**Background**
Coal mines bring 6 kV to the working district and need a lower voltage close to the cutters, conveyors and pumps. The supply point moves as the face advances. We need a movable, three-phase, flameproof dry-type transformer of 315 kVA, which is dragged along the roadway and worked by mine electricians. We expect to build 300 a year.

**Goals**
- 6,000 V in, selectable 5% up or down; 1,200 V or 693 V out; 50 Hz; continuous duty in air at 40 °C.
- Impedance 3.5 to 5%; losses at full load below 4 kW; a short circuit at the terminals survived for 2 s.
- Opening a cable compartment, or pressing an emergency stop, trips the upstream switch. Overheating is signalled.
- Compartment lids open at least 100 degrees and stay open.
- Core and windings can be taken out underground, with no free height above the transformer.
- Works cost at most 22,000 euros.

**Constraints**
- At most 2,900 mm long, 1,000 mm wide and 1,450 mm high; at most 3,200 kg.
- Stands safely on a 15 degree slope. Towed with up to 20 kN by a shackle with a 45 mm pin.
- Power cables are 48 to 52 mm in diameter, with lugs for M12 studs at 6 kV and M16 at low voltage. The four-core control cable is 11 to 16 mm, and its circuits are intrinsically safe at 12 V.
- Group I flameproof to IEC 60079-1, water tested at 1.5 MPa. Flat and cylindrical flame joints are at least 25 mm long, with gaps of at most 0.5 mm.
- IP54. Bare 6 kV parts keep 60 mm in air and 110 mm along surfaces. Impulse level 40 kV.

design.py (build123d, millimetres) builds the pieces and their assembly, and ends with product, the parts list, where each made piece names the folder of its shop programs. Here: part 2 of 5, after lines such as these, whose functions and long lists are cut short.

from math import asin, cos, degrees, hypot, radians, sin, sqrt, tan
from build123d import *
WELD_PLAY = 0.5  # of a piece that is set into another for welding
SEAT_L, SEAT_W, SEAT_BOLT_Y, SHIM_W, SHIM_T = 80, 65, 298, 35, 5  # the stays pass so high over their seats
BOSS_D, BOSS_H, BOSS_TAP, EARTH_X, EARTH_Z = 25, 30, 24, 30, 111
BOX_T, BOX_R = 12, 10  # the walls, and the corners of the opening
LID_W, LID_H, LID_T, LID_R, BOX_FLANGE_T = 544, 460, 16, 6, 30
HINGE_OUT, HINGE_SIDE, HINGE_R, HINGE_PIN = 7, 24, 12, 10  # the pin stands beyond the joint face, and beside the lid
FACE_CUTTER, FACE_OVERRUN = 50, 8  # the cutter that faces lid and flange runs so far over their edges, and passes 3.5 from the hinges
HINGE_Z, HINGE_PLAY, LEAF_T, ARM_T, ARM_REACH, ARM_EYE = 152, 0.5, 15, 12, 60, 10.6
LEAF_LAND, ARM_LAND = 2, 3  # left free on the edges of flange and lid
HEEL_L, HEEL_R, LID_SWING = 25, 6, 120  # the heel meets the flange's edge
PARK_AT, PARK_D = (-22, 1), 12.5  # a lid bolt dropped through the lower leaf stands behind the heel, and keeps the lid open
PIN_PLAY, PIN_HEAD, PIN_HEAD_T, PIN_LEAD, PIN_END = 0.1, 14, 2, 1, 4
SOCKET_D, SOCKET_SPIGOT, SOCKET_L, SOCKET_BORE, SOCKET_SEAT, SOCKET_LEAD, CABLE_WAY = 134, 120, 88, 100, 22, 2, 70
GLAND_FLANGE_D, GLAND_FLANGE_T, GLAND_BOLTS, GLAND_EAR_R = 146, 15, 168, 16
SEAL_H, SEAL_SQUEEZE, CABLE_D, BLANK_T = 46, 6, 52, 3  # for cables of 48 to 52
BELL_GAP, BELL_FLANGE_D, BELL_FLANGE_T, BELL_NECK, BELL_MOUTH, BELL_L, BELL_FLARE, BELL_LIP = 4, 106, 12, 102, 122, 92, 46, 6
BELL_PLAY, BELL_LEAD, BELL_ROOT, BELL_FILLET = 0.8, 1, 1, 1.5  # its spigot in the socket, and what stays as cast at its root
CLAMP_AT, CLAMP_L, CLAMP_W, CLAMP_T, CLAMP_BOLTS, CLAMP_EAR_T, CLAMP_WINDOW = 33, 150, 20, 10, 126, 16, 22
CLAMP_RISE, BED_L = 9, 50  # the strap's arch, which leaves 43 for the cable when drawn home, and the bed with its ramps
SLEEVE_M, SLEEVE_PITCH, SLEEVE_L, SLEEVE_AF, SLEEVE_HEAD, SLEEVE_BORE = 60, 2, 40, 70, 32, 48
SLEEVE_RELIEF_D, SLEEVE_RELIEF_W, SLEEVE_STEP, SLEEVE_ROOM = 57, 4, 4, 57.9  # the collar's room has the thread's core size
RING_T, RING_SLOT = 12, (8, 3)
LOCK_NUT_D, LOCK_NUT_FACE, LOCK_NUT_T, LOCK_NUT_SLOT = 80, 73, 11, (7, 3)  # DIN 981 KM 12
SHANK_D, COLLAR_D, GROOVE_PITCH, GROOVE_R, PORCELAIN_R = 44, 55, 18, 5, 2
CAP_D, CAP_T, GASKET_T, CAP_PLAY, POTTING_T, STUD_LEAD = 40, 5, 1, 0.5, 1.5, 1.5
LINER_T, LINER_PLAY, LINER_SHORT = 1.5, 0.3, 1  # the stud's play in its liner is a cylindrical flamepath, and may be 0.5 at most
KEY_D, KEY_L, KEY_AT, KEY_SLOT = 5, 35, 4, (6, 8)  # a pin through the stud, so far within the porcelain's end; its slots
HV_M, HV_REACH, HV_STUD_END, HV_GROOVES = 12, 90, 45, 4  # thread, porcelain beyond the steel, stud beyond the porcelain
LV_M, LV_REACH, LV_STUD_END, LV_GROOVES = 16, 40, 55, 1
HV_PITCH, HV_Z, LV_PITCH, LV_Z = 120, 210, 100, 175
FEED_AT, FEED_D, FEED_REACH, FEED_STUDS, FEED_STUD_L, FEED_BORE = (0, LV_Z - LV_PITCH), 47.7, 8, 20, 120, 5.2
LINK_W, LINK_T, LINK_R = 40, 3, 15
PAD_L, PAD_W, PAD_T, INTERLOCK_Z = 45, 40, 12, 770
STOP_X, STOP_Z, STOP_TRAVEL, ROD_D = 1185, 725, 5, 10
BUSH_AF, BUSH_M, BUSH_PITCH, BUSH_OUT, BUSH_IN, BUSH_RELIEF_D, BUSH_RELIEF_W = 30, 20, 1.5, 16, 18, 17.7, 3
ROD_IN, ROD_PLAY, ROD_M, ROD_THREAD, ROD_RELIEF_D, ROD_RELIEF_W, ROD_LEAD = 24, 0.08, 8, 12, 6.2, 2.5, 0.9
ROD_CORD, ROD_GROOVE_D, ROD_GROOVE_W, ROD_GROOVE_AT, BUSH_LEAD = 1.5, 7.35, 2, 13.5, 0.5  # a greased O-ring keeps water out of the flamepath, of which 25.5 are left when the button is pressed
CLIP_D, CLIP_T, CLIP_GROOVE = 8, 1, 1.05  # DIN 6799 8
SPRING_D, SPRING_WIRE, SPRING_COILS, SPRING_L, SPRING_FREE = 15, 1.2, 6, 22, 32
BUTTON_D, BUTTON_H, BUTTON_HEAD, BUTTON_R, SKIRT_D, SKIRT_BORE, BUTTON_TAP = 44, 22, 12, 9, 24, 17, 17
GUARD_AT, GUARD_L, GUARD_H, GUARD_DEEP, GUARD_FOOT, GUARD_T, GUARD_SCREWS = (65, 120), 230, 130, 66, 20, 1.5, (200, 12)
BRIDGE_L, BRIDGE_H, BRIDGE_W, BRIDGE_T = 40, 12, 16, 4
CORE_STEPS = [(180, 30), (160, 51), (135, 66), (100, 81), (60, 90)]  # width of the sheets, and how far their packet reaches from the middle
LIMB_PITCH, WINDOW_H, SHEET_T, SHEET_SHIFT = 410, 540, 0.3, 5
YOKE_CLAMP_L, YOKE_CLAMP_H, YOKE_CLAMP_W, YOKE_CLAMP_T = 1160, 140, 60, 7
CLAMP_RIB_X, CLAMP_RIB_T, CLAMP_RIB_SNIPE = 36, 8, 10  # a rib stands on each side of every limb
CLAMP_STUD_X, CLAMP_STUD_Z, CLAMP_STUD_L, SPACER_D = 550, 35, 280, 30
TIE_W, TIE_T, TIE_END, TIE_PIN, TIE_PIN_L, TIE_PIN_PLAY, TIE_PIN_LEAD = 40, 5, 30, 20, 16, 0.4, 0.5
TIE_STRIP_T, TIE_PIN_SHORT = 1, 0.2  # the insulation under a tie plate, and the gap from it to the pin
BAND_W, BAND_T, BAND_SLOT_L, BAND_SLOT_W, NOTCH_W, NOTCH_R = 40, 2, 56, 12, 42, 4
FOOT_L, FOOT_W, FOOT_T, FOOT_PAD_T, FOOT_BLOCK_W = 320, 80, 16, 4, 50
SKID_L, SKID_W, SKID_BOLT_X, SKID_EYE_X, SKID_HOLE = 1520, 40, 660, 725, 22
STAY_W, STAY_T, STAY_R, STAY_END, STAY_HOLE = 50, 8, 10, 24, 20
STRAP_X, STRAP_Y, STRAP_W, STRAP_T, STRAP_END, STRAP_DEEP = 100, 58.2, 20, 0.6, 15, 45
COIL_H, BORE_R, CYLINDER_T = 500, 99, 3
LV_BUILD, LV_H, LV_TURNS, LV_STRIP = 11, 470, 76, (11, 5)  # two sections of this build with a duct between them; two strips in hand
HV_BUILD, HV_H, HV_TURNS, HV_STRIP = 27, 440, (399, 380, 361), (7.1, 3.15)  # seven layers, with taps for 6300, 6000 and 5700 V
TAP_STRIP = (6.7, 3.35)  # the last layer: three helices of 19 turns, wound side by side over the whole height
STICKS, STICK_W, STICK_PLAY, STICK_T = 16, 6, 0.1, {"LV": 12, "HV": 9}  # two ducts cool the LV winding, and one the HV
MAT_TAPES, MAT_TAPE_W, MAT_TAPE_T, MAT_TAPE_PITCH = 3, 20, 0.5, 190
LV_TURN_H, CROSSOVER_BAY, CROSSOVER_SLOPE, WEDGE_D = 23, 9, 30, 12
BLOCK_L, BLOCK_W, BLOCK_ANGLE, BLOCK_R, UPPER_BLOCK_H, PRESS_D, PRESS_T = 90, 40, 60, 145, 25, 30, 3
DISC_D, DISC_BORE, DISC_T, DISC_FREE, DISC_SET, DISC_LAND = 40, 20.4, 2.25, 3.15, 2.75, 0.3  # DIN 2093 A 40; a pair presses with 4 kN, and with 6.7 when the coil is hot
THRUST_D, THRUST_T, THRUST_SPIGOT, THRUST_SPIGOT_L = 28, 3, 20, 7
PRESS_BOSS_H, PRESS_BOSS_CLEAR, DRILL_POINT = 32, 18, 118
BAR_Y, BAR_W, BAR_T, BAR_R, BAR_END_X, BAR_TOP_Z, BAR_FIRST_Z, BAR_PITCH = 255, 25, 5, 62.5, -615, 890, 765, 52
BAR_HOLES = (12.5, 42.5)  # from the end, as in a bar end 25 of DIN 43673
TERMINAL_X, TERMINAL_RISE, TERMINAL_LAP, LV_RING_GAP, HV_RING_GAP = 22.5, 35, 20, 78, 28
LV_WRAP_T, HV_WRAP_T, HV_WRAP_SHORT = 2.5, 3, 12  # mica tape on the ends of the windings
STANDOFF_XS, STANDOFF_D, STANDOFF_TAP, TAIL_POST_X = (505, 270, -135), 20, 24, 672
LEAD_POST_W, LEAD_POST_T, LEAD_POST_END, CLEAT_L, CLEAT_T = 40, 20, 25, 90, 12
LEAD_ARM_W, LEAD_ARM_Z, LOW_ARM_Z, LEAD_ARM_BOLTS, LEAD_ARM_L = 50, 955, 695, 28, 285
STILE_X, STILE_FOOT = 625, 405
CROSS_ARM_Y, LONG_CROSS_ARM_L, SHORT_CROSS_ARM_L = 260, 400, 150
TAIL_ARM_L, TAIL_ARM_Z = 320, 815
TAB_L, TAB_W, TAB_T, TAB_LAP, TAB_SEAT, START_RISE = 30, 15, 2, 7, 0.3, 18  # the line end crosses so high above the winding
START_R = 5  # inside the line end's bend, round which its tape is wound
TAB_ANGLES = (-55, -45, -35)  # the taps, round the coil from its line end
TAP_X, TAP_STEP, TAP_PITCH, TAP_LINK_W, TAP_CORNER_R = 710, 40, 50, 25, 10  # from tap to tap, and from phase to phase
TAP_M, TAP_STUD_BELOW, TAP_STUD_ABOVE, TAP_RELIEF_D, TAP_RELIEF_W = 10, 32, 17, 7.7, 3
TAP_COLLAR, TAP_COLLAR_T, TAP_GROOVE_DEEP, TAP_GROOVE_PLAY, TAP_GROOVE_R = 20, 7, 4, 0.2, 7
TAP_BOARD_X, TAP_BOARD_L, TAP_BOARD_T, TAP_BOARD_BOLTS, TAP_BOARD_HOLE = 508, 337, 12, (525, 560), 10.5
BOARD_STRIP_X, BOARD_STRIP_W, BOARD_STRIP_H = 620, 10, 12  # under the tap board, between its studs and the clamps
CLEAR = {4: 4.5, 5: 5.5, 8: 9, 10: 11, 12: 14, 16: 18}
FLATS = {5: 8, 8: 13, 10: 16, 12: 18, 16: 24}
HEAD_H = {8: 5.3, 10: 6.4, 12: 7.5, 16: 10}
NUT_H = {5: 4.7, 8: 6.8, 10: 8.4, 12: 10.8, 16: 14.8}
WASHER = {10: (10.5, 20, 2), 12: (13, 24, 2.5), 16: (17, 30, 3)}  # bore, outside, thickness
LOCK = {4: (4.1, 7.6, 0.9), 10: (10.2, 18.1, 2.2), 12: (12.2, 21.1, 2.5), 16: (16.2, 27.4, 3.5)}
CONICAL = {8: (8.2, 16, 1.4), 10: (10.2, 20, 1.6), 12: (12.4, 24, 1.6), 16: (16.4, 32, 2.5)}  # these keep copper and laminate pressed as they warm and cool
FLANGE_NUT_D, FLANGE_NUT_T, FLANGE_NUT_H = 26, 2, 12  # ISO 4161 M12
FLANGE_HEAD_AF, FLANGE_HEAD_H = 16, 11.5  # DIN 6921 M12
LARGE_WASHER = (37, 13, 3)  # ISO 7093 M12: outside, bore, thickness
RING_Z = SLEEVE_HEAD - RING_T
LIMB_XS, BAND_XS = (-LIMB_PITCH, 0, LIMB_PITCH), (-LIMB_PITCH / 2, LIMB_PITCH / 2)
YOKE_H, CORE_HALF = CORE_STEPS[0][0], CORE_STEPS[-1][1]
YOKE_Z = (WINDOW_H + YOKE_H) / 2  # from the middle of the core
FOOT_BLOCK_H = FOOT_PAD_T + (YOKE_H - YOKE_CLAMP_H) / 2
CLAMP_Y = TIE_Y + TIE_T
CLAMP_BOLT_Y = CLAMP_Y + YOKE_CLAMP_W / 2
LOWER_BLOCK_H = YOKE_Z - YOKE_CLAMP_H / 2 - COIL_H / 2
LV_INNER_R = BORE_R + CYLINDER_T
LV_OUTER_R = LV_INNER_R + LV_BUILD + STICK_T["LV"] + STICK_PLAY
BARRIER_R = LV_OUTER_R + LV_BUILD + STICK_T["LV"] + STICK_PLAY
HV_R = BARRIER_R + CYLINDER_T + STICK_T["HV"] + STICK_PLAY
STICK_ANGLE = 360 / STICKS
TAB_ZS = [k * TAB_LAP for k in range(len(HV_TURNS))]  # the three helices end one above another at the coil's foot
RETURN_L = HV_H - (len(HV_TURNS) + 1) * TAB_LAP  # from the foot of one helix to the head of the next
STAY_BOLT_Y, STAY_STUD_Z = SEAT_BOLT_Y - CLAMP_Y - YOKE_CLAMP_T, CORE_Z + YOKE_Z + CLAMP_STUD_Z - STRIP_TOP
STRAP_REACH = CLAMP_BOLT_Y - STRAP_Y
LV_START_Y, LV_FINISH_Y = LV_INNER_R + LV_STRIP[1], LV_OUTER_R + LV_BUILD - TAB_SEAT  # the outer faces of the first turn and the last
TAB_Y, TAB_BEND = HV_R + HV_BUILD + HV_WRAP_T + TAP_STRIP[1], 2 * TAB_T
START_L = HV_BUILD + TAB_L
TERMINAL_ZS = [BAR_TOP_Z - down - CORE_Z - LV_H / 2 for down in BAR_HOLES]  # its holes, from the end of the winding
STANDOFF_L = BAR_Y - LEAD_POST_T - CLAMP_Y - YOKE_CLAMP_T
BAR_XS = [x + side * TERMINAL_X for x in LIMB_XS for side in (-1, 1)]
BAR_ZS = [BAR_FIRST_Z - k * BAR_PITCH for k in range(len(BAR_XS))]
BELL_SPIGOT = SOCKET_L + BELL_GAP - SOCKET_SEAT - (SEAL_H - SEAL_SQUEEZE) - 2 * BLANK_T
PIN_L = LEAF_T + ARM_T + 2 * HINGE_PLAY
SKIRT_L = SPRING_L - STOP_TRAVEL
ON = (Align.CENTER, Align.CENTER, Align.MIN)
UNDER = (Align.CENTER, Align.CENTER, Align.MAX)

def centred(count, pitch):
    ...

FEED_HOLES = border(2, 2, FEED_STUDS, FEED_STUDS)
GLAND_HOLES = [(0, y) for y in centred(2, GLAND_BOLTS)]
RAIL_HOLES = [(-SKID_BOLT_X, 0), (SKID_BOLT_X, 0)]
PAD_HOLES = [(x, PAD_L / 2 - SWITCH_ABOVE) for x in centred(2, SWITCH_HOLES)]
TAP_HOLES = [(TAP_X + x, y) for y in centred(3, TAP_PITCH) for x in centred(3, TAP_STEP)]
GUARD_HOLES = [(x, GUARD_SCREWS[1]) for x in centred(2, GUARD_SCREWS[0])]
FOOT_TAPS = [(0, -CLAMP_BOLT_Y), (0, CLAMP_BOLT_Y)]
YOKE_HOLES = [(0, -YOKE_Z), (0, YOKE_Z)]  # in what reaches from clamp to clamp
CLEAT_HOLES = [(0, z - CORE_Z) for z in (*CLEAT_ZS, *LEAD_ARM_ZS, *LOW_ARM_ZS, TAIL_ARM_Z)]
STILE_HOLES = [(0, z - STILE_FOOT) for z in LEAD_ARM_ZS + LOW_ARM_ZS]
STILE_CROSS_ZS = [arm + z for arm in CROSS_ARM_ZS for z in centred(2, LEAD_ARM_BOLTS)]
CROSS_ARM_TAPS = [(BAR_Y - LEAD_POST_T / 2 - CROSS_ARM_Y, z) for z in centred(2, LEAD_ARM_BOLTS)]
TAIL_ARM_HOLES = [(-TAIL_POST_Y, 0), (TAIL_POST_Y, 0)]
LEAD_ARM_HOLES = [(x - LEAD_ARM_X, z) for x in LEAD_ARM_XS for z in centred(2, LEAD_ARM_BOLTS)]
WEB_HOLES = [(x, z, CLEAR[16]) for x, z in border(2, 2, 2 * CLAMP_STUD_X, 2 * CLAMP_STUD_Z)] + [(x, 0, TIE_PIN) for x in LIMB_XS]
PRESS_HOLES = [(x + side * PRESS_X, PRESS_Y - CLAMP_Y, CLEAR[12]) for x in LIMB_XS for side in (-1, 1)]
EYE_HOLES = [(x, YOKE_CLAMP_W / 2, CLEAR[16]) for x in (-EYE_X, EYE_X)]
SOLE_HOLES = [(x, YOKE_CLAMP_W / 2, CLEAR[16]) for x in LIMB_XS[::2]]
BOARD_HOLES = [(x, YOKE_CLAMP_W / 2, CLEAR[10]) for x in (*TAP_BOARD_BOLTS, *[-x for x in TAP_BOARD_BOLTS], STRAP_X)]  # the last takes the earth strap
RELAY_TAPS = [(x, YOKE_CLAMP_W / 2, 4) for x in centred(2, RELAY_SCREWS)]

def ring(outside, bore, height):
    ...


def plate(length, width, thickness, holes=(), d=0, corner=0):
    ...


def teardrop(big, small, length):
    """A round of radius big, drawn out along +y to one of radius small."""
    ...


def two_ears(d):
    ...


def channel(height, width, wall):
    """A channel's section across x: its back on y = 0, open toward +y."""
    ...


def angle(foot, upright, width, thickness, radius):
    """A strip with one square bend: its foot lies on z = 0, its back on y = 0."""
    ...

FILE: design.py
def make_hinge_leaf():
    """About the pin; welded above and below to the edge of the box flange, and notched where the facing cutter passes."""
    back, front = LEAF_LAND - HINGE_OUT - BOX_FLANGE_T, -HINGE_OUT - LEAF_LAND
    with BuildPart() as leaf:
        with BuildSketch() as outline:
            Circle(HINGE_R)
            Polygon((0, -HINGE_R), (0, HINGE_R), (front, HINGE_R), (front, HINGE_SIDE), (back, HINGE_SIDE), (back, -HINGE_R), align=None)
            fillet(outline.vertices().sort_by_distance((back, -HINGE_R))[0], HINGE_R)
            fillet(outline.vertices().sort_by_distance((front, HINGE_R))[0], HINGE_SIDE - HINGE_R - FACE_OVERRUN)
        extrude(amount=LEAF_T)
        Hole(HINGE_PIN / 2)  # reamed H7
        with Locations(PARK_AT):
            Hole(PARK_D / 2)
    return leaf.part


def make_hinge_arm():
    """About the pin; welded round the lid's edge, with a heel that stops the open lid. Only eye and heel reach past the flamepath."""
    back, face = ARM_LAND - HINGE_OUT, LID_T - HINGE_OUT
    with BuildPart() as arm:
        with BuildSketch():
            add(teardrop(HINGE_R, HEEL_R, HEEL_L), rotation=90 + LID_SWING - degrees(asin((HINGE_SIDE - HEEL_R) / HEEL_L)))
            Polygon((back, 0), (HINGE_R, 0), (face + ARM_T, HINGE_SIDE), (face + ARM_T, ARM_REACH), (face, ARM_REACH), (face, HINGE_SIDE), (back, HINGE_SIDE), align=None)
        extrude(amount=ARM_T)
        Hole(ARM_EYE / 2)
    return arm.part


def make_hinge_pin():
    """Kept in the leaf by a clip below z = 0; the arm turns under its head."""
    with BuildPart() as pin:
        with Locations((0, 0, -PIN_END)):
            Cylinder((HINGE_PIN - PIN_PLAY) / 2, PIN_END + PIN_L, align=ON)
        chamfer(pin.edges().group_by(Axis.Z)[0], PIN_LEAD)
        with Locations((0, 0, -CLIP_GROOVE)):
            add(ring(HINGE_PIN, CLIP_D, CLIP_GROOVE), mode=Mode.SUBTRACT)  # groove for a clip DIN 6799 8
        with Locations((0, 0, PIN_L)):
            Cylinder(PIN_HEAD / 2, PIN_HEAD_T, align=ON)
    return pin.part


# Cable glands


def make_gland_socket():
    with BuildPart() as socket:
        with Locations((0, 0, -BOX_T)):
            Cylinder(SOCKET_SPIGOT / 2, SOCKET_L + BOX_T, align=ON)
        Cylinder(SOCKET_D / 2, SOCKET_L - GLAND_FLANGE_T, align=ON)
        with Locations((0, 0, SOCKET_L)):
            CounterBoreHole(CABLE_WAY / 2, SOCKET_BORE / 2, SOCKET_L - SOCKET_SEAT)
        chamfer(socket.edges().group_by(Axis.Z)[-1].sort_by(SortBy.RADIUS)[0], SOCKET_LEAD)
    return socket.part


def make_gland_flange():
    with BuildPart() as flange:
        extrude(two_ears(GLAND_FLANGE_D), amount=GLAND_FLANGE_T)
        Hole((SOCKET_SPIGOT + WELD_PLAY) / 2)
        with Locations(*GLAND_HOLES):
            Hole(6)  # tapped M12
    return flange.part


def bell_bore(stock=0):
    """The cable's way, which flares so that the cable can't kink. A bed opposite the clamp keeps the cable in the middle."""
    lip, way, waist, end = BELL_MOUTH / 2 - BELL_LIP, CABLE_WAY / 2, BELL_L - BELL_FLARE, -BELL_SPIGOT - stock
    with BuildPart() as bore:
        with BuildSketch(Plane.XZ):
            with BuildLine():
                Polyline((lip, BELL_L), (0, BELL_L), (0, end), (way, end), (way, waist))
                TangentArc((way, waist), (lip, BELL_L), tangent=(0, 1))
            make_face()
        revolve(axis=Axis.Z)
        bed = Plane.XZ.shift_origin((0, 0, CLAMP_AT)).offset(CABLE_D / 2 - way)
        with BuildSketch(bed):
            Polygon((way, -CLAMP_W / 2), (way + CLAMP_W / 2, -BED_L / 2), (way + CLAMP_W / 2, BED_L / 2), (way, CLAMP_W / 2), align=None)
        revolve(axis=Axis(bed.origin, (0, 0, 1)), mode=Mode.SUBTRACT)
    return bore.part


def bell_casting(stock=0):
    """With so much stock on its spigot; the cable clamp works through a window on the +y side."""
    neck, mouth, waist = BELL_NECK / 2, BELL_MOUTH / 2, BELL_L - BELL_FLARE
    with BuildPart() as bell:
        with BuildSketch(Plane.XZ):
            with BuildLine():
                Polyline((mouth, BELL_L), (0, BELL_L), (0, -BELL_ROOT), (neck, -BELL_ROOT), (neck, waist))
                TangentArc((neck, waist), (mouth, BELL_L), tangent=(0, 1))
            make_face()
        revolve(axis=Axis.Z)
        Cylinder((SOCKET_BORE - BELL_PLAY) / 2 + stock, BELL_SPIGOT + stock, align=UNDER)
        extrude(two_ears(BELL_FLANGE_D), amount=BELL_FLANGE_T)
        with Locations((0, 0, CLAMP_AT)):
            Box(CLAMP_L, CLAMP_EAR_T, CLAMP_WINDOW)
        roots = [edge for edge in bell.edges() if abs(hypot((edge @ 0.5).X, (edge @ 0.5).Y) - neck) < 0.01 and 1 < (edge @ 0.5).Z < waist - 1]
        fillet([edge for edge in roots if edge.geom_type == GeomType.CIRCLE or abs(edge.center().Y) > 1], BELL_FILLET)
        with Locations((0, CLAMP_EAR_T / 2, CLAMP_AT)):
            Box(CLAMP_L, BELL_NECK, CLAMP_WINDOW, align=(Align.CENTER, Align.MIN, Align.CENTER), mode=Mode.SUBTRACT)
        add(bell_bore(stock), mode=Mode.SUBTRACT)
    return bell.part


def make_bell_mouth():
    """Its spigot squeezes the sealing ring."""
    with BuildPart() as bell:
        add(bell_casting())
        chamfer(bell.edges().group_by(Axis.Z)[0].sort_by(SortBy.RADIUS)[-1], BELL_LEAD)
        with BuildSketch(Plane.XZ):
            with Locations(*[(x, CLAMP_AT) for x in centred(2, CLAMP_BOLTS)]):
                Circle(CLEAR[10] / 2)
        extrude(amount=CLAMP_T, both=True, mode=Mode.SUBTRACT)
        with Locations(*GLAND_HOLES):
            Hole(CLEAR[12] / 2)
    return bell.part


def make_cable_clamp():
    with BuildPart() as clamp:
        with BuildSketch():
            Rectangle(CLAMP_L, CLAMP_T, align=(Align.CENTER, Align.MIN))
            with Locations((0, CLAMP_RISE - CABLE_D / 2)):
                Circle(CABLE_D / 2 + CLAMP_T)
                Circle(CABLE_D / 2, mode=Mode.SUBTRACT)
            Rectangle(CLAMP_L, CLAMP_L, align=(Align.CENTER, Align.MAX), mode=Mode.SUBTRACT)
        extrude(amount=CLAMP_W)
        with BuildSketch(Plane.XZ):
            with Locations(*[(x, CLAMP_W / 2) for x in centred(2, CLAMP_BOLTS)]):
                Circle(CLEAR[10] / 2)
        extrude(amount=-CLAMP_T, mode=Mode.SUBTRACT)
    return clamp.part


def make_sealing_ring():
    """At its free length; the bell mouth squeezes it by an eighth, and can go on to over a fifth."""
    return ring(SOCKET_BORE, CABLE_D, SEAL_H)


def make_gland_washer():
    return ring(SOCKET_BORE - 1, CABLE_D + 4, BLANK_T)


def make_gland_blank():
    with BuildPart() as blank:
        Cylinder((SOCKET_BORE - 1) / 2, BLANK_T, align=ON)
    return blank.part


# Bushings: z = 0 is the cover's outer face, and +z points into the cable box


def make_bushing_sleeve():
    """A box spanner passes over the porcelain onto its hexagon."""
    with BuildPart() as sleeve:
        with BuildSketch():
            RegularPolygon(SLEEVE_AF / 2, 6, major_radius=False)
        extrude(amount=SLEEVE_HEAD)
        Cylinder(SLEEVE_M / 2, SLEEVE_L, align=UNDER)  # M60 x 2, a threaded flamepath
        chamfer(sleeve.edges().group_by(Axis.Z)[0], (SLEEVE_M - SLEEVE_RELIEF_D) / 2)
        with Locations((0, 0, -SLEEVE_RELIEF_W)):
            add(ring(SLEEVE_AF, SLEEVE_RELIEF_D, SLEEVE_RELIEF_W), mode=Mode.SUBTRACT)  # thread relief
        with Locations((0, 0, SLEEVE_HEAD)):
            CounterBoreHole(SLEEVE_BORE / 2, SLEEVE_ROOM / 2, SLEEVE_HEAD - SLEEVE_STEP)
            Hole(SLEEVE_M / 2, RING_T + 2 * SLEEVE_PITCH)  # M60 x 2, for the ring
    return sleeve.part


def make_bushing_ring():
    """Clamps the insulator's collar against the step of the sleeve, so that neither pressure nor torque works on the cement."""
    width, depth = RING_SLOT
    with BuildPart() as nut:
        add(ring(SLEEVE_M, SLEEVE_BORE, RING_T))  # M60 x 2
        chamfer(nut.edges().group_by(Axis.Z)[0].sort_by(SortBy.RADIUS)[-1], (SLEEVE_M - SLEEVE_RELIEF_D) / 2)
        with Locations((0, 0, RING_T)):
            Box(SLEEVE_AF, width, depth, align=UNDER, mode=Mode.SUBTRACT)
    return nut.part


def make_collar_cushion():
    return ring(COLLAR_D + 2 * GASKET_T, SLEEVE_BORE, GASKET_T)


def make_bushing_cement():
    """Closes the gap between sleeve and porcelain against flame."""
    return ring(SLEEVE_BORE, SHANK_D, SLEEVE_L + SLEEVE_STEP)


def liner_d(m):
    return m + 2 * LINER_T


def liner_l(reach):
    return SLEEVE_L + SLEEVE_HEAD + 2 * reach - KEY_SLOT[1] - LINER_SHORT


def porcelain(m, reach, grooves, stock=0):
    """As fired, with so much stock on the faces of its collar. The grooves lengthen the creepage, and either slot in its inner end takes the stud's pin."""
    low, high = -SLEEVE_L - reach, SLEEVE_HEAD + reach
    with BuildPart() as insulator:
        with Locations((0, 0, low)):
            Cylinder(SHANK_D / 2, high - low, align=ON)
        fillet(insulator.edges().filter_by(GeomType.CIRCLE), PORCELAIN_R)
        with Locations((0, 0, (SLEEVE_STEP + RING_Z) / 2)):
            Cylinder(COLLAR_D / 2, RING_Z - SLEEVE_STEP - 2 * (GASKET_T - stock))
        with Locations(*[(0, 0, middle + z) for middle in (low + reach / 2, high - reach / 2) for z in centred(grooves, GROOVE_PITCH)]):
            Torus(SHANK_D / 2, GROOVE_R, mode=Mode.SUBTRACT)
        Hole(liner_d(m) / 2 + POTTING_T)
        with Locations(*[Location((0, 0, low), (0, 0, turn)) for turn in (0, 90)]):
            Box(COLLAR_D, *KEY_SLOT, align=ON, mode=Mode.SUBTRACT)
    return insulator.part


def make_hv_porcelain():
    return porcelain(HV_M, HV_REACH, HV_GROOVES)


def make_lv_porcelain():
    return porcelain(LV_M, LV_REACH, LV_GROOVES)


def stud(m, reach, end):
    with BuildPart() as rod:
        with Locations((0, 0, -SLEEVE_L - reach - end)):
            Cylinder(m / 2, SLEEVE_L + SLEEVE_HEAD + 2 * (reach + end), align=ON)
        chamfer(rod.edges().filter_by(GeomType.CIRCLE), STUD_LEAD)
        with Locations(Location((0, 0, KEY_AT - SLEEVE_L - reach), (0, 90, 0))):
            Hole(KEY_D / 2)  # reamed H7
    return rod.part


def make_hv_stud():
    return stud(HV_M, HV_REACH, HV_STUD_END)  # mates with a lug M12


def make_lv_stud():
    return stud(LV_M, LV_REACH, LV_STUD_END)  # mates with a lug M16


def make_hv_liner():
    return ring(liner_d(HV_M), HV_M + LINER_PLAY, liner_l(HV_REACH))


def make_lv_liner():
    return ring(liner_d(LV_M), LV_M + LINER_PLAY, liner_l(LV_REACH))


def liner_seal(m, reach):
    """Flexibilised epoxy: it bonds the liner into the porcelain's bore, closes that against flame, and gives as the brass grows."""
    return ring(liner_d(m) + 2 * POTTING_T, liner_d(m), liner_l(reach))


def make_hv_potting():
    return liner_seal(HV_M, HV_REACH)


def make_lv_potting():
    return liner_seal(LV_M, LV_REACH)


def make_hv_cap():
    return ring(CAP_D, HV_M + CAP_PLAY, CAP_T)


def make_lv_cap():
    return ring(CAP_D, LV_M + CAP_PLAY, CAP_T)


def make_hv_cushion():
    return ring(CAP_D, HV_M + CAP_PLAY, GASKET_T)


def make_lv_cushion():
    return ring(CAP_D, LV_M + CAP_PLAY, GASKET_T)


def make_lv_link():
    return plate(LV_PITCH + LINK_W, LINK_W, LINK_T, [(x, 0) for x in centred(2, LV_PITCH)], WASHER[LV_M][0], corner=LINK_R)


def make_feed_through():
    with BuildPart() as body:
        with Locations((0, 0, SLEEVE_HEAD + FEED_REACH)):
            Cylinder(FEED_D / 2, SLEEVE_HEAD + SLEEVE_L + 2 * FEED_REACH, align=UNDER)
        with Locations((0, 0, SLEEVE_STEP)):
            Cylinder(COLLAR_D / 2, RING_Z - SLEEVE_STEP, align=ON)
        with Locations(*FEED_HOLES):
            Hole(FEED_BORE / 2)
    return body.part


# Interlocks and stop button


def make_switch_pad():
    return plate(PAD_W, PAD_L, PAD_T, PAD_HOLES, 4)  # tapped M4


def make_wire_bridge():
    """Welded on by its feet; the control wires are tied along its back."""
    with BuildPart() as bridge:
        with BuildSketch(Plane.XZ):
            RectangleRounded(BRIDGE_L, 2 * BRIDGE_H, 2 * BRIDGE_T)
            offset(amount=-BRIDGE_T, mode=Mode.SUBTRACT)
        extrude(amount=BRIDGE_W / 2, both=True)
        split(bisect_by=Plane.XY)
    return bridge.part


def make_control_guard():
    """Earthed sheet between the 6 kV cores and the control terminals; its foot lies on the cover (z = 0), and its roof under y = 0."""
    t, apron = GUARD_T, GUARD_DEEP - GUARD_T
    with BuildPart() as guard:
        with BuildSketch(Plane.YZ) as section:
            Polygon((GUARD_FOOT, 0), (GUARD_FOOT, t), (0, t), (0, GUARD_DEEP), (-GUARD_H, GUARD_DEEP), (-GUARD_H, apron), (-t, apron), (-t, 0), align=None)
            for corner, radius in (((0, t), t), ((-t, apron), t), ((-t, 0), 2 * t), ((0, GUARD_DEEP), 2 * t)):
                fillet(section.vertices().sort_by_distance(corner)[0], radius)
        extrude(amount=GUARD_L / 2, both=True)
        with Locations(*GUARD_HOLES):
            Hole(CLEAR[4] / 2)
    return guard.part


def make_stop_bush():
    """z = 0 is the outside of the box; the reamed bore is the rod's flamepath."""
    with BuildPart() as bush:
        with BuildSketch():
            RegularPolygon(BUSH_AF / 2, 6, major_radius=False)
        extrude(amount=BUSH_OUT)
        Cylinder(BUSH_M / 2, BUSH_IN, align=UNDER)  # M20 x 1.5, a threaded flamepath
        chamfer(bush.edges().group_by(Axis.Z)[0], (BUSH_M - BUSH_RELIEF_D) / 2)
        with Locations((0, 0, -BUSH_RELIEF_W)):
            add(ring(BUSH_AF, BUSH_RELIEF_D, BUSH_RELIEF_W), mode=Mode.SUBTRACT)  # thread relief
        with Locations((0, 0, BUSH_OUT)):
            CounterSinkHole(ROD_D / 2, ROD_D / 2 + BUSH_LEAD, counter_sink_angle=90)
    return bush.part


def make_stop_rod():
    shoulder = BUSH_OUT + SPRING_L
    with BuildPart() as rod:
        with Locations((0, 0, -ROD_IN)):
            Cylinder((ROD_D - ROD_PLAY) / 2, ROD_IN + shoulder, align=ON)
        Cylinder(ROD_M / 2, shoulder + ROD_THREAD, align=ON)  # M8
        chamfer(rod.edges().group_by(Axis.Z)[0] + rod.edges().group_by(Axis.Z)[-1], ROD_LEAD)
        with Locations((0, 0, shoulder)):
            add(ring(ROD_D, ROD_RELIEF_D, ROD_RELIEF_W), mode=Mode.SUBTRACT)  # thread relief
        with Locations((0, 0, -BUSH_IN - CLIP_GROOVE)):
            add(ring(ROD_D, CLIP_D, CLIP_GROOVE), mode=Mode.SUBTRACT)  # groove for a clip DIN 6799 8
        with Locations((0, 0, ROD_GROOVE_AT - ROD_GROOVE_W / 2)):
            add(ring(ROD_D, ROD_GROOVE_D, ROD_GROOVE_W), mode=Mode.SUBTRACT)  # groove for the O-ring
    return rod.part


def make_stop_button():
    """A mushroom whose skirt covers the spring and stops on the bush."""
    with BuildPart() as button:
        with Locations((0, 0, BUTTON_H)):
            Cylinder(BUTTON_D / 2, BUTTON_HEAD, align=UNDER)
        fillet(button.edges().group_by(Axis.Z)[-1], BUTTON_R)
        with Locations((0, 0, -SKIRT_L)):
            Cylinder(SKIRT_D / 2, SKIRT_L + BUTTON_H, align=ON)
        Cylinder(SKIRT_BORE / 2, SKIRT_L, align=UNDER, mode=Mode.SUBTRACT)
        Cylinder(ROD_M / 2, BUTTON_TAP, align=ON, mode=Mode.SUBTRACT)  # tapped M8
    return button.part


def make_stop_spring():
    return ring(SPRING_D, SPRING_D - 2 * SPRING_WIRE, SPRING_L)


# Core: sheets lie square to y, in five steps, and meet at 45 degrees


def stepped(outline):
    """A stack whose sheets have the outline that the function gives for their half width and their shift. They are shifted to and fro, and overlap at every mitre."""
    with BuildPart() as stack:
        for k, (width, reach) in enumerate(CORE_STEPS):
            inner = CORE_STEPS[k - 1][1] if k else 0
            for side in (1, -1):
                with BuildSketch(Plane.XZ.offset(side * inner)):
                    Polygon(*outline(width / 2, side * (-1) ** k * SHEET_SHIFT), align=None)
                extrude(amount=side * (reach - inner))
    return stack.part


def make_yoke():
    """Drawn as the lower one; the notch takes the centre limb."""
    with BuildPart() as yoke:
        add(stepped(lambda h, s: [(s - LIMB_PITCH - h, -h), (s + LIMB_PITCH + h, -h), (s + LIMB_PITCH - h, h), (h - s, h), (0, s), (s - h, h), (s + h - LIMB_PITCH, h)]))
        with Locations((STRAP_X, -STRAP_Y - STRAP_T / 2, STRAP_DEEP - STRAP_T - YOKE_CLAMP_H / 2)):
            Box(STRAP_W, STRAP_T, STRAP_DEEP, align=UNDER, mode=Mode.SUBTRACT)
    return yoke.part


def make_outer_limb():
    return stepped(lambda h, s: [(h, s - YOKE_Z - h), (h, s + YOKE_Z + h), (-h, s + YOKE_Z - h), (-h, s + h - YOKE_Z)])


def make_centre_limb():
    return stepped(lambda h, s: [(0, s - YOKE_Z), (h, s + h - YOKE_Z), (h, s + YOKE_Z - h), (0, s + YOKE_Z), (-h, s + YOKE_Z - h), (-h, s + h - YOKE_Z)])


def yoke_clamp(above, below):
    """A channel, open side outward, slotted for the bands; above and below list the holes of its flanges."""
    with BuildPart() as clamp:
        extrude(channel(YOKE_CLAMP_H, YOKE_CLAMP_W, YOKE_CLAMP_T), amount=YOKE_CLAMP_L / 2, both=True)
        with BuildSketch(Plane.XZ):
            for x, z, d in WEB_HOLES:
                with Locations((x, z)):
                    Circle(d / 2)
        extrude(amount=-YOKE_CLAMP_T, mode=Mode.SUBTRACT)
        with BuildSketch():
            with Locations(*[(x, YOKE_CLAMP_T + BAND_SLOT_W / 2) for x in BAND_XS]):
                SlotOverall(BAND_SLOT_L, BAND_SLOT_W)
        extrude(amount=YOKE_CLAMP_H / 2, both=True, mode=Mode.SUBTRACT)
        for side, holes in ((1, above), (-1, below)):
            for x, y, d in holes:
                with Locations((x, y, side * (YOKE_CLAMP_H - YOKE_CLAMP_T) / 2)):
                    Cylinder(d / 2, YOKE_CLAMP_T, mode=Mode.SUBTRACT)
    return clamp.part


def make_upper_clamp():
    return yoke_clamp(RELAY_TAPS + BOARD_HOLES + EYE_HOLES, PRESS_HOLES)


def make_lower_clamp():
    return yoke_clamp([], SOLE_HOLES)


def make_clamp_rib():
    """Stands in the channel, and backs the flange that presses the coils."""
    with BuildPart() as rib:
        with BuildSketch() as outline:
            Rectangle(YOKE_CLAMP_W - 2 * YOKE_CLAMP_T, YOKE_CLAMP_H - 2 * YOKE_CLAMP_T - WELD_PLAY, align=(Align.MIN, Align.CENTER))
            chamfer(outline.vertices().group_by(Axis.X)[0], CLAMP_RIB_SNIPE)
        extrude(amount=CLAMP_RIB_T)
    return rib.part


def make_clamp_spacer():
    """Stands between the channels on each stud, so that its nuts can't bend them over the ends of the yoke."""
    return ring(SPACER_D, CLEAR[16], 2 * CLAMP_Y)


def make_clamp_board():
    """Insulates a clamp from its yoke; notched on the +y edge for the tie plates."""
    with BuildPart() as board:
        with BuildSketch():
            Rectangle(2 * LIMB_PITCH + YOKE_H, YOKE_CLAMP_H)
            with Locations(*[(x, -TIE_END - NOTCH_R) for x in LIMB_XS]):
                RectangleRounded(NOTCH_W, YOKE_CLAMP_H, NOTCH_R, align=(Align.CENTER, Align.MIN), mode=Mode.SUBTRACT)
        extrude(amount=TIE_STRIP_T + TIE_T)
    return board.part


def make_tie_strip():
    """Keeps a tie plate off the sheets, so that only its strap earths the core."""
    return plate(TIE_W, 2 * (YOKE_Z + TIE_END), TIE_STRIP_T)


def make_tie_plate():
    return plate(TIE_W, 2 * (YOKE_Z + TIE_END), TIE_T, YOKE_HOLES, TIE_PIN)


def make_tie_pin():
    with BuildPart() as pin:
        Cylinder((TIE_PIN - TIE_PIN_PLAY) / 2, TIE_PIN_L, align=ON)
        chamfer(pin.edges().group_by(Axis.Z)[-1], TIE_PIN_LEAD)
    return pin.part


def make_yoke_band():
    """Glass tape round a yoke and the webs of both its clamps."""
    x, y, crown = CLAMP_Y + YOKE_CLAMP_T, YOKE_CLAMP_H / 2, CORE_STEPS[0][1]
    half = [(x, -y), (x, y), (crown, YOKE_H / 2), (-crown, YOKE_H / 2)]
    inside = half + [(-a, -b) for a, b in half]
    with BuildPart() as band:
        with BuildSketch():
            Polygon(*inside, align=None)
            offset(amount=BAND_T)
            Polygon(*inside, align=None, mode=Mode.SUBTRACT)
        extrude(amount=BAND_W / 2, both=True)
    return band.part


def make_core_foot():
    return plate(FOOT_W, FOOT_L, FOOT_T, FOOT_TAPS, 16)  # tapped M16


def make_core_skid():
    """Its nose lies on the rail before the slings come off the eye bolts; the cross holes then take the sling, and the hook that draws the core out."""
    with BuildPart() as skid:
        add(plate(SKID_L, SKID_W, SKID_W, RAIL_HOLES, SKID_HOLE))
        with Locations(*[Location((x, 0, SKID_W / 2), (90, 0, 0)) for x in (-SKID_EYE_X, SKID_EYE_X)]):
            Hole(SKID_HOLE / 2)
    return skid.part


def make_foot_block():
    return plate(FOOT_W, FOOT_BLOCK_W, FOOT_BLOCK_H, [(0, 0)], CLEAR[16])


def make_foot_pad():
    return plate(FOOT_W, 2 * CORE_HALF, FOOT_PAD_T)


def make_stay():
    """An angle from an upper clamp's web (y = 0) to its seat on the wall (z = 0); its wide hole takes up the tolerance of the welded tank."""
    with BuildPart() as stay:
        add(angle(STAY_BOLT_Y + STAY_END, STAY_STUD_Z + STAY_END, STAY_W, STAY_T, STAY_R))
        for leg, place, d in ((Plane.XY, STAY_BOLT_Y, STAY_HOLE), (Plane.XZ, STAY_STUD_Z, CLEAR[16])):
            with BuildSketch(leg):
                with Locations((0, place)):
                    Circle(d / 2)
            extrude(amount=STAY_T, both=True, mode=Mode.SUBTRACT)
    return stay.part


def make_stay_shim():
    """Pushed in once the core stands in its place; its thickness is chosen to fill the gap."""
    return plate(STAY_W, SHIM_W, SHIM_T, [(0, 0)], CLEAR[12])


def make_core_earth_strap():
    """Its short leg is tucked between the sheets of the upper yoke, where the clamps squeeze it; the long one is bolted to a clamp."""
    with BuildPart() as strap:
        add(angle(STRAP_REACH + STRAP_END, STRAP_DEEP, STRAP_W, STRAP_T, STRAP_T))
        with Locations((0, STRAP_REACH)):
            Hole(CLEAR[10] / 2)
    return strap.part


# Coils


def tube(radius, build, height):
    return ring(2 * (radius + build), 2 * radius, height)


def make_lv_cylinder():
    return tube(BORE_R, CYLINDER_T, COIL_H)


def make_core_wedge():
    """A rod driven between the limb and the LV cylinder, which centres the coil."""
    with BuildPart() as wedge:
        Cylinder(WEDGE_D / 2, COIL_H, align=ON)
    return wedge.part

def make_lv_inner_coil():
    """Its last turn is cranked across the duct between two sticks, and leaves the first turn's outer face free for the terminal."""
    with BuildPart() as winding:
        add(tube(LV_INNER_R, LV_BUILD, LV_H))
        with BuildSketch(Plane.XY.offset(LV_H)):
            with PolarLocations(LV_OUTER_R - STICK_T["LV"] / 2, 1, (CROSSOVER_BAY + 0.5) * STICK_ANGLE):
                Rectangle(LV_STRIP[1], 4 * STICK_T["LV"], rotation=-CROSSOVER_SLOPE)
            Circle(LV_OUTER_R, mode=Mode.INTERSECT)
        extrude(amount=-LV_TURN_H)
        with Locations((-TERMINAL_X, -LV_START_Y, LV_H)):
            Box(BAR_W + 2 * BAR_T, LV_BUILD, LV_TURN_H, align=(Align.CENTER, Align.MAX, Align.MAX), mode=Mode.SUBTRACT)
    return winding.part


def make_lv_outer_coil():
    """Its last turn runs off straight, to lap the terminal."""
    with BuildPart() as winding:
        add(tube(LV_OUTER_R, LV_BUILD, LV_H))
        with Locations((0, -LV_FINISH_Y, LV_H)):
            Box(TERMINAL_X + BAR_W / 2, LV_STRIP[1], LV_TURN_H, align=(Align.MIN, Align.MIN, Align.MAX))
    return winding.part


def end_ring(radius, build, coil_height, gap):
    """Packs a section out to the full height. It is open on its +x side, where the ends of the winding come through."""
    with BuildPart() as packing:
        add(tube(radius, build, (COIL_H - coil_height) / 2))
        with Locations((radius, 0)):
            Box(radius, gap, COIL_H, mode=Mode.SUBTRACT)
    return packing.part


def make_lv_inner_ring():
    return end_ring(LV_INNER_R, LV_BUILD, LV_H, LV_RING_GAP)


def make_lv_outer_ring():
    return end_ring(LV_OUTER_R, LV_BUILD, LV_H, LV_RING_GAP)


def make_lv_duct_stick():
    return plate(STICK_T["LV"], STICK_W, COIL_H)


def make_barrier_cylinder():
    return tube(BARRIER_R, CYLINDER_T, COIL_H)


def make_hv_coil():
    """It starts inside at the top, where the first turn is set back for the line end. The last layer is three helices in series:
    the starts of two are left long, and laid down the outside to meet the ends of those before them at the tabs.
    A tap cuts out a whole helix, head to foot, so the ampere-turns stay level with the LV coil's and a fault gives no end thrust."""
    with BuildPart() as winding:
        add(tube(HV_R, HV_BUILD, HV_H))
        with Locations((0, HV_R, HV_H)):
            Box(TAB_W + TAB_T, 2 * TAB_T, TAB_LAP, align=UNDER, mode=Mode.SUBTRACT)
        feet = list(zip(TAB_ANGLES, TAB_ZS))
        heads = [(turn, z + RETURN_L) for turn, z in feet[1:]]
        with Locations(*[Rot(0, 0, turn) * Pos(0, TAB_Y, z) for turn, z in feet + heads]):
            Box(TAB_W, 3 * TAP_STRIP[1], TAP_STRIP[0], align=(Align.CENTER, Align.MAX, Align.MIN))
        with Locations(*[Rot(0, 0, turn) * Pos(0, TAB_Y, z) for turn, z in feet[1:]]):
            Box(*TAP_STRIP, RETURN_L, align=(Align.CENTER, Align.MAX, Align.MIN))
    return winding.part


def make_hv_ring():
    return end_ring(HV_R, HV_BUILD, HV_H, HV_RING_GAP)


def make_lower_block():
    return plate(BLOCK_L, BLOCK_W, LOWER_BLOCK_H)


def make_upper_block():
    return plate(BLOCK_L, BLOCK_W, UPPER_BLOCK_H)


def make_pressure_boss():
    """Bored clear at its foot, so that the heat of the seam doesn't reach the thread."""
    with BuildPart() as boss:
        add(ring(BOSS_D, 12, PRESS_BOSS_H))  # tapped M12
        Cylinder(CLEAR[12] / 2, PRESS_BOSS_CLEAR, align=ON, mode=Mode.SUBTRACT)
        with Locations((0, 0, PRESS_BOSS_CLEAR)):
            Cone(CLEAR[12] / 2, 0, CLEAR[12] / 2 / tan(radians(DRILL_POINT / 2)), align=ON, mode=Mode.SUBTRACT)
    return boss.part


def make_pressure_plate():
    return ring(PRESS_D, DISC_BORE, PRESS_T)


def make_thrust_pad():
    """Takes the tip of a pressure screw; its spigot goes through both disc springs into the pressure plate, even while they are slack."""
    with BuildPart() as pad:
        Cylinder(THRUST_D / 2, THRUST_T, align=ON)
        Cylinder(THRUST_SPIGOT / 2, THRUST_SPIGOT_L, align=UNDER)
    return pad.part


# Leads


def lv_terminal(radius):
    """Laps its turn at this radius, rises from the end of the winding (z = 0), crosses over the HV coil toward +y, and turns down to its bar."""
    span = BAR_Y - radius
    with BuildPart() as terminal:
        with BuildSketch(Plane.YZ):
            with Locations((span / 2, TERMINAL_RISE - span)):
                RectangleRounded(span, 2 * span, 2 * BAR_T)
                RectangleRounded(span - 2 * BAR_T, 2 * (span - BAR_T), BAR_T, mode=Mode.SUBTRACT)
            with Locations((0, -TERMINAL_LAP), (span, TERMINAL_ZS[-1] - BAR_HOLES[0])):
                Rectangle(span, 2 * span, align=(Align.CENTER, Align.MAX), mode=Mode.SUBTRACT)
        extrude(amount=BAR_W / 2, both=True)
        with Locations(*[Location((0, span, z), (90, 0, 0)) for z in TERMINAL_ZS]):
            Hole(CLEAR[10] / 2, BAR_T)
    return terminal.part


def make_lv_start():
    return lv_terminal(LV_START_Y)


def make_lv_finish():
    return lv_terminal(LV_FINISH_Y)


def taping(width, thickness, build):
    """The section of tape wound round a strip."""
    with BuildSketch() as section:
        RectangleRounded(width + 2 * build, thickness + 2 * build, build)
        Rectangle(width, thickness, mode=Mode.SUBTRACT)
    return section.sketch


def lv_wrap(radius):
    """Covers a terminal from the winding, past the tie plate and over the HV coil, up to its second bend."""
    middle, top = BAR_T / 2, TERMINAL_RISE - BAR_T / 2
    with BuildPart() as wrap:
        with BuildLine(Plane.YZ) as path:
            FilletPolyline((middle, 0), (middle, top), (BAR_Y - radius - 2 * BAR_T, top), radius=1.5 * BAR_T)
        with BuildSketch():
            with Locations((0, middle)):
                add(taping(BAR_W, BAR_T, LV_WRAP_T))
        sweep(path=path.wire())
    return wrap.part


def make_lv_start_tape():
    return lv_wrap(LV_START_Y)


def make_lv_finish_tape():
    return lv_wrap(LV_FINISH_Y)


def lv_bar(k):
    """Bent on edge: it drops from its terminal at the origin, and runs to the LV end. Both ends are a bar end 25, for two M10 bolts."""
    run, drop = BAR_XS[k] - BAR_END_X, BAR_TOP_Z - BAR_ZS[k]
    with BuildPart() as bar:
        with BuildSketch() as outline:
            Rectangle(BAR_W, drop + BAR_W / 2, align=(Align.CENTER, Align.MAX))
            with Locations((0, -drop)):
                Rectangle(run, BAR_W, align=(Align.MAX, Align.CENTER))
            for side in (1, -1):
                fillet(outline.vertices().sort_by_distance((side * BAR_W / 2, -drop - side * BAR_W / 2))[0], BAR_R + side * BAR_W / 2)
        extrude(amount=BAR_T)
        with Locations(*[spot for along in BAR_HOLES for spot in ((0, -along), (along - run, -drop))]):
            Hole(CLEAR[10] / 2)
    return bar.part


def make_lv_bar_a():
    return lv_bar(0)


def make_lv_bar_x():
    return lv_bar(1)


def make_lv_bar_b():
    return lv_bar(2)


def make_lv_bar_y():
    return lv_bar(3)


def make_lv_bar_c():
    return lv_bar(4)


def make_lv_bar_z():
    return lv_bar(5)


def make_standoff():
    with BuildPart() as standoff:
        Cylinder(STANDOFF_D / 2, STANDOFF_L, align=UNDER)
        Cylinder(5, STANDOFF_TAP, align=UNDER, mode=Mode.SUBTRACT)  # tapped M10
    return standoff.part


def make_lead_post():
    with BuildPart() as post:
        add(plate(LEAD_POST_W, 2 * (YOKE_Z + LEAD_POST_END), LEAD_POST_T, YOKE_HOLES, CLEAR[10]))
        with Locations(*CLEAT_HOLES):
            Hole(CLEAR[8] / 2)
    return post.part


def make_lead_arm():
    """Two reach out from the last post; the tap leads are lashed to them as they rise."""
    return plate(LEAD_ARM_L, LEAD_ARM_W, LEAD_POST_T, LEAD_ARM_HOLES, CLEAR[8])


def make_long_stile():
    """Ties the two lead arms together, and carries the cross arms on its edge."""
    with BuildPart() as bar:
        Box(LEAD_POST_W, LEAD_ARM_Z + LEAD_ARM_W / 2 - STILE_FOOT, LEAD_POST_T, align=(Align.CENTER, Align.MIN, Align.MIN))
        with Locations(*STILE_HOLES, *[Location((0, z - STILE_FOOT, LEAD_POST_T / 2), (0, 90, 0)) for z in STILE_CROSS_ZS]):
            Hole(CLEAR[8] / 2)
    return bar.part


def cross_arm(length):
    """Carries a line lead across the end of the coils toward its stud."""
    with BuildPart() as arm:
        Box(length, LEAD_ARM_W, LEAD_POST_T, align=(Align.MAX, Align.CENTER, Align.MIN))
        with Locations(*CROSS_ARM_TAPS):
            Hole(4)  # tapped M8
    return arm.part


def make_long_cross_arm():
    return cross_arm(LONG_CROSS_ARM_L)


def make_short_cross_arm():
    return cross_arm(SHORT_CROSS_ARM_L)


def make_tail_arm():
    """Two lie across the posts at the LV end; the tails are lashed to them as they rise to their studs."""
    return plate(TAIL_ARM_L, LEAD_ARM_W, LEAD_POST_T, TAIL_ARM_HOLES, CLEAR[8])


def make_bar_cleat():
    return plate(LEAD_POST_W, CLEAT_L, CLEAT_T, [(0, 0)], CLEAR[8])


def make_hv_start():
    """The line end: its short leg laps the first turn, and the long one crosses over the other layers."""
    return angle(START_RISE + TAB_LAP, START_L, TAB_W, TAB_T, START_R)


def make_hv_start_tape():
    """Covers the line end from the winding, round its bend and out from under the yoke clamp, up to the lead's joint."""
    middle = TAB_T / 2
    with BuildPart() as wrap:
        with BuildLine(Plane.YZ) as path:
            FilletPolyline((START_RISE, middle), (middle, middle), (middle, START_L - HV_WRAP_SHORT), radius=START_R + middle)
        with BuildSketch(Plane.XZ.offset(-START_RISE)):
            with Locations((0, middle)):
                add(taping(TAB_W, TAB_T, HV_WRAP_T))
        sweep(path=path.wire())
    return wrap.part


def make_hv_tab():
    """Its foot laps the turn to which it is brazed."""
    return angle(TAB_BEND + TAB_LAP, TAB_L, TAB_W, TAB_T, TAB_T)


def make_hv_return_tape():
    with BuildPart() as wrap:
        extrude(taping(*TAP_STRIP, HV_WRAP_T), amount=RETURN_L - TAB_LAP)
    return wrap.part


def make_tap_board():
    """A groove along each row of studs takes their square collars."""
    middle = TAP_BOARD_X + TAP_BOARD_L / 2
    holes = TAP_HOLES + [(x, side * CLAMP_BOLT_Y) for x in TAP_BOARD_BOLTS for side in (-1, 1)]
    with BuildPart() as board:
        add(plate(TAP_BOARD_L, 2 * (CLAMP_Y + YOKE_CLAMP_W), TAP_BOARD_T, [(x - middle, y) for x, y in holes], TAP_BOARD_HOLE, corner=TAP_CORNER_R))
        with BuildSketch(Plane.XY.offset(TAP_BOARD_T)):
            with Locations(*[(TAP_X - middle + x, 0) for x in centred(3, TAP_STEP)]):
                RectangleRounded(TAP_COLLAR + TAP_GROOVE_PLAY, 2 * (TAP_PITCH + TAP_COLLAR), TAP_GROOVE_R)
        extrude(amount=-TAP_GROOVE_DEEP, mode=Mode.SUBTRACT)
    return board.part


def make_board_strip():
    """Lies right across the underside of the tap board, and lengthens the creepage from its studs to the earthed clamps."""
    return plate(BOARD_STRIP_W, 2 * (CLAMP_Y + YOKE_CLAMP_W), BOARD_STRIP_H)


def make_tap_stud():
    """z = 0 lies on the floor of the board's groove, which keeps the collar from turning. The link is clamped on the collar, metal to metal."""
    with BuildPart() as rod:
        with Locations((0, 0, -TAP_STUD_BELOW)):
            Cylinder(TAP_M / 2, TAP_STUD_BELOW + TAP_COLLAR_T + TAP_STUD_ABOVE, align=ON)  # M10 at both ends
        chamfer(rod.edges().filter_by(GeomType.CIRCLE), (TAP_M - TAP_RELIEF_D) / 2)
        Box(TAP_COLLAR, TAP_COLLAR, TAP_COLLAR_T, align=ON)
        with Locations((0, 0, TAP_COLLAR_T)):
            add(ring(TAP_COLLAR, TAP_RELIEF_D, TAP_RELIEF_W), mode=Mode.SUBTRACT)  # thread relief
    return rod.part


def make_tap_link():
    """Joins like taps of the three coils into the star point."""
    return plate(TAP_LINK_W, 2 * TAP_PITCH + TAP_LINK_W, LINK_T, [(0, y) for y in centred(3, TAP_PITCH)], CLEAR[10], corner=TAP_CORNER_R)


# Bought parts


def hexagon(flats, height):
    with BuildPart() as head:
        Cylinder(flats / sqrt(3), height, align=ON)
        chamfer(head.edges().filter_by(GeomType.CIRCLE), flats / 15)
        with BuildSketch():
            RegularPolygon(flats / 2, 6, major_radius=False)
        extrude(amount=height, mode=Mode.INTERSECT)
    return head.part


def make_rod(m, length):
    with BuildPart() as rod:
        Cylinder(m / 2, length, align=UNDER)
        chamfer(rod.edges().filter_by(GeomType.CIRCLE), 0.6)
    return rod.part


def make_bolt(m, length):
    with BuildPart() as bolt:
        Cylinder(m / 2, length, align=UNDER)
        chamfer(bolt.edges().group_by(Axis.Z)[0], 0.6)
        add(hexagon(FLATS[m], HEAD_H[m]))
    return bolt.part


def make_captive_bolt(m, length):
    """Sold with its spring washer, which the rolled thread keeps on the shank."""
    with BuildPart() as bolt:
        add(make_bolt(m, length))
        with Locations((0, 0, -LOCK[m][2])):
            add(make_spring_washer(m))
    return bolt.part


def make_flange_bolt(m, length):
    with BuildPart() as bolt:
        Cylinder(m / 2, length, align=UNDER)
        chamfer(bolt.edges().group_by(Axis.Z)[0], 0.6)
        Cylinder(FLANGE_NUT_D / 2, FLANGE_NUT_T, align=ON)
        add(hexagon(FLANGE_HEAD_AF, FLANGE_HEAD_H))
    return bolt.part


def make_nut(m, thin=False):
    with BuildPart() as nut:
        add(hexagon(FLATS[m], m / 2 if thin else NUT_H[m]))
        Hole(m / 2)
    return nut.part


def make_flange_nut():
    with BuildPart() as nut:
        add(hexagon(FLATS[12], FLANGE_NUT_H))
        Cylinder(FLANGE_NUT_D / 2, FLANGE_NUT_T, align=ON)
        Hole(6)
    return nut.part


def make_lock_nut():
    """z = 0 is the narrower face, which bears on the work."""
    width, depth = LOCK_NUT_SLOT
    with BuildPart() as nut:
        Cylinder(LOCK_NUT_D / 2, LOCK_NUT_T, align=ON)
        chamfer(nut.edges().group_by(Axis.Z)[0], (LOCK_NUT_D - LOCK_NUT_FACE) / 2)
        with PolarLocations(LOCK_NUT_D / 2, 4):
            Box(2 * depth, width, LOCK_NUT_T, align=ON, mode=Mode.SUBTRACT)
        Hole(SLEEVE_M / 2)
    return nut.part


def make_washer(m):
    bore, outside, thickness = WASHER[m]
    return ring(outside, bore, thickness)


def make_large_washer():
    return ring(*LARGE_WASHER)


def make_spring_washer(m):
    bore, outside, thickness = LOCK[m]
    with BuildPart() as washer:
        add(ring(outside, bore, thickness))
        with Locations(Location((outside / 2, 0, thickness / 2), (30, 0, 0))):
            Box(outside / 2, 0.6, 4 * thickness, mode=Mode.SUBTRACT)
    return washer.part


def make_conical_washer(m):
    """As it lies pressed flat."""
    bore, outside, thickness = CONICAL[m]
    return ring(outside, bore, thickness)


def make_cap_screw(length):
    """M4."""
    with BuildPart() as screw:
        Cylinder(2, length, align=UNDER)
        Cylinder(3.5, 4, align=ON)
        with BuildSketch(Plane.XY.offset(4)):
            RegularPolygon(1.5, 6, major_radius=False)
        extrude(amount=-2.2, mode=Mode.SUBTRACT)
    return screw.part


def make_disc_spring_pair():
    """Two, rim to rim, as the pressure screw sets them."""
    with BuildPart() as pair:
        with BuildSketch(Plane.XZ):
            Polygon((DISC_D / 2 - DISC_LAND, 0), (DISC_D / 2, 0), (DISC_D / 2, DISC_T), (DISC_BORE / 2 + DISC_LAND, DISC_SET),
                    (DISC_BORE / 2, DISC_SET), (DISC_BORE / 2, DISC_SET - DISC_T), align=None)
            mirror(about=Plane.XZ)
        revolve(axis=Axis.Z)
    return pair.part


def make_duct_mat(radius, thickness):
    """Sticks sold bonded across glass tapes, which space them and keep them on edge; as it lies wrapped round a coil of this radius."""
    with BuildPart() as mat:
        with PolarLocations(radius + thickness / 2, STICKS):
            Box(thickness, STICK_W, COIL_H)
        with Locations(*[(0, 0, z - MAT_TAPE_W / 2) for z in centred(MAT_TAPES, MAT_TAPE_PITCH)]):
            add(tube(radius + STICK_PLAY, MAT_TAPE_T, MAT_TAPE_W))
    return mat.part


def make_stud_pin():
    with BuildPart() as pin:
        Cylinder(KEY_D / 2, KEY_L, align=ON)
        chamfer(pin.edges().filter_by(GeomType.CIRCLE), KEY_D / 10)
    return pin.part
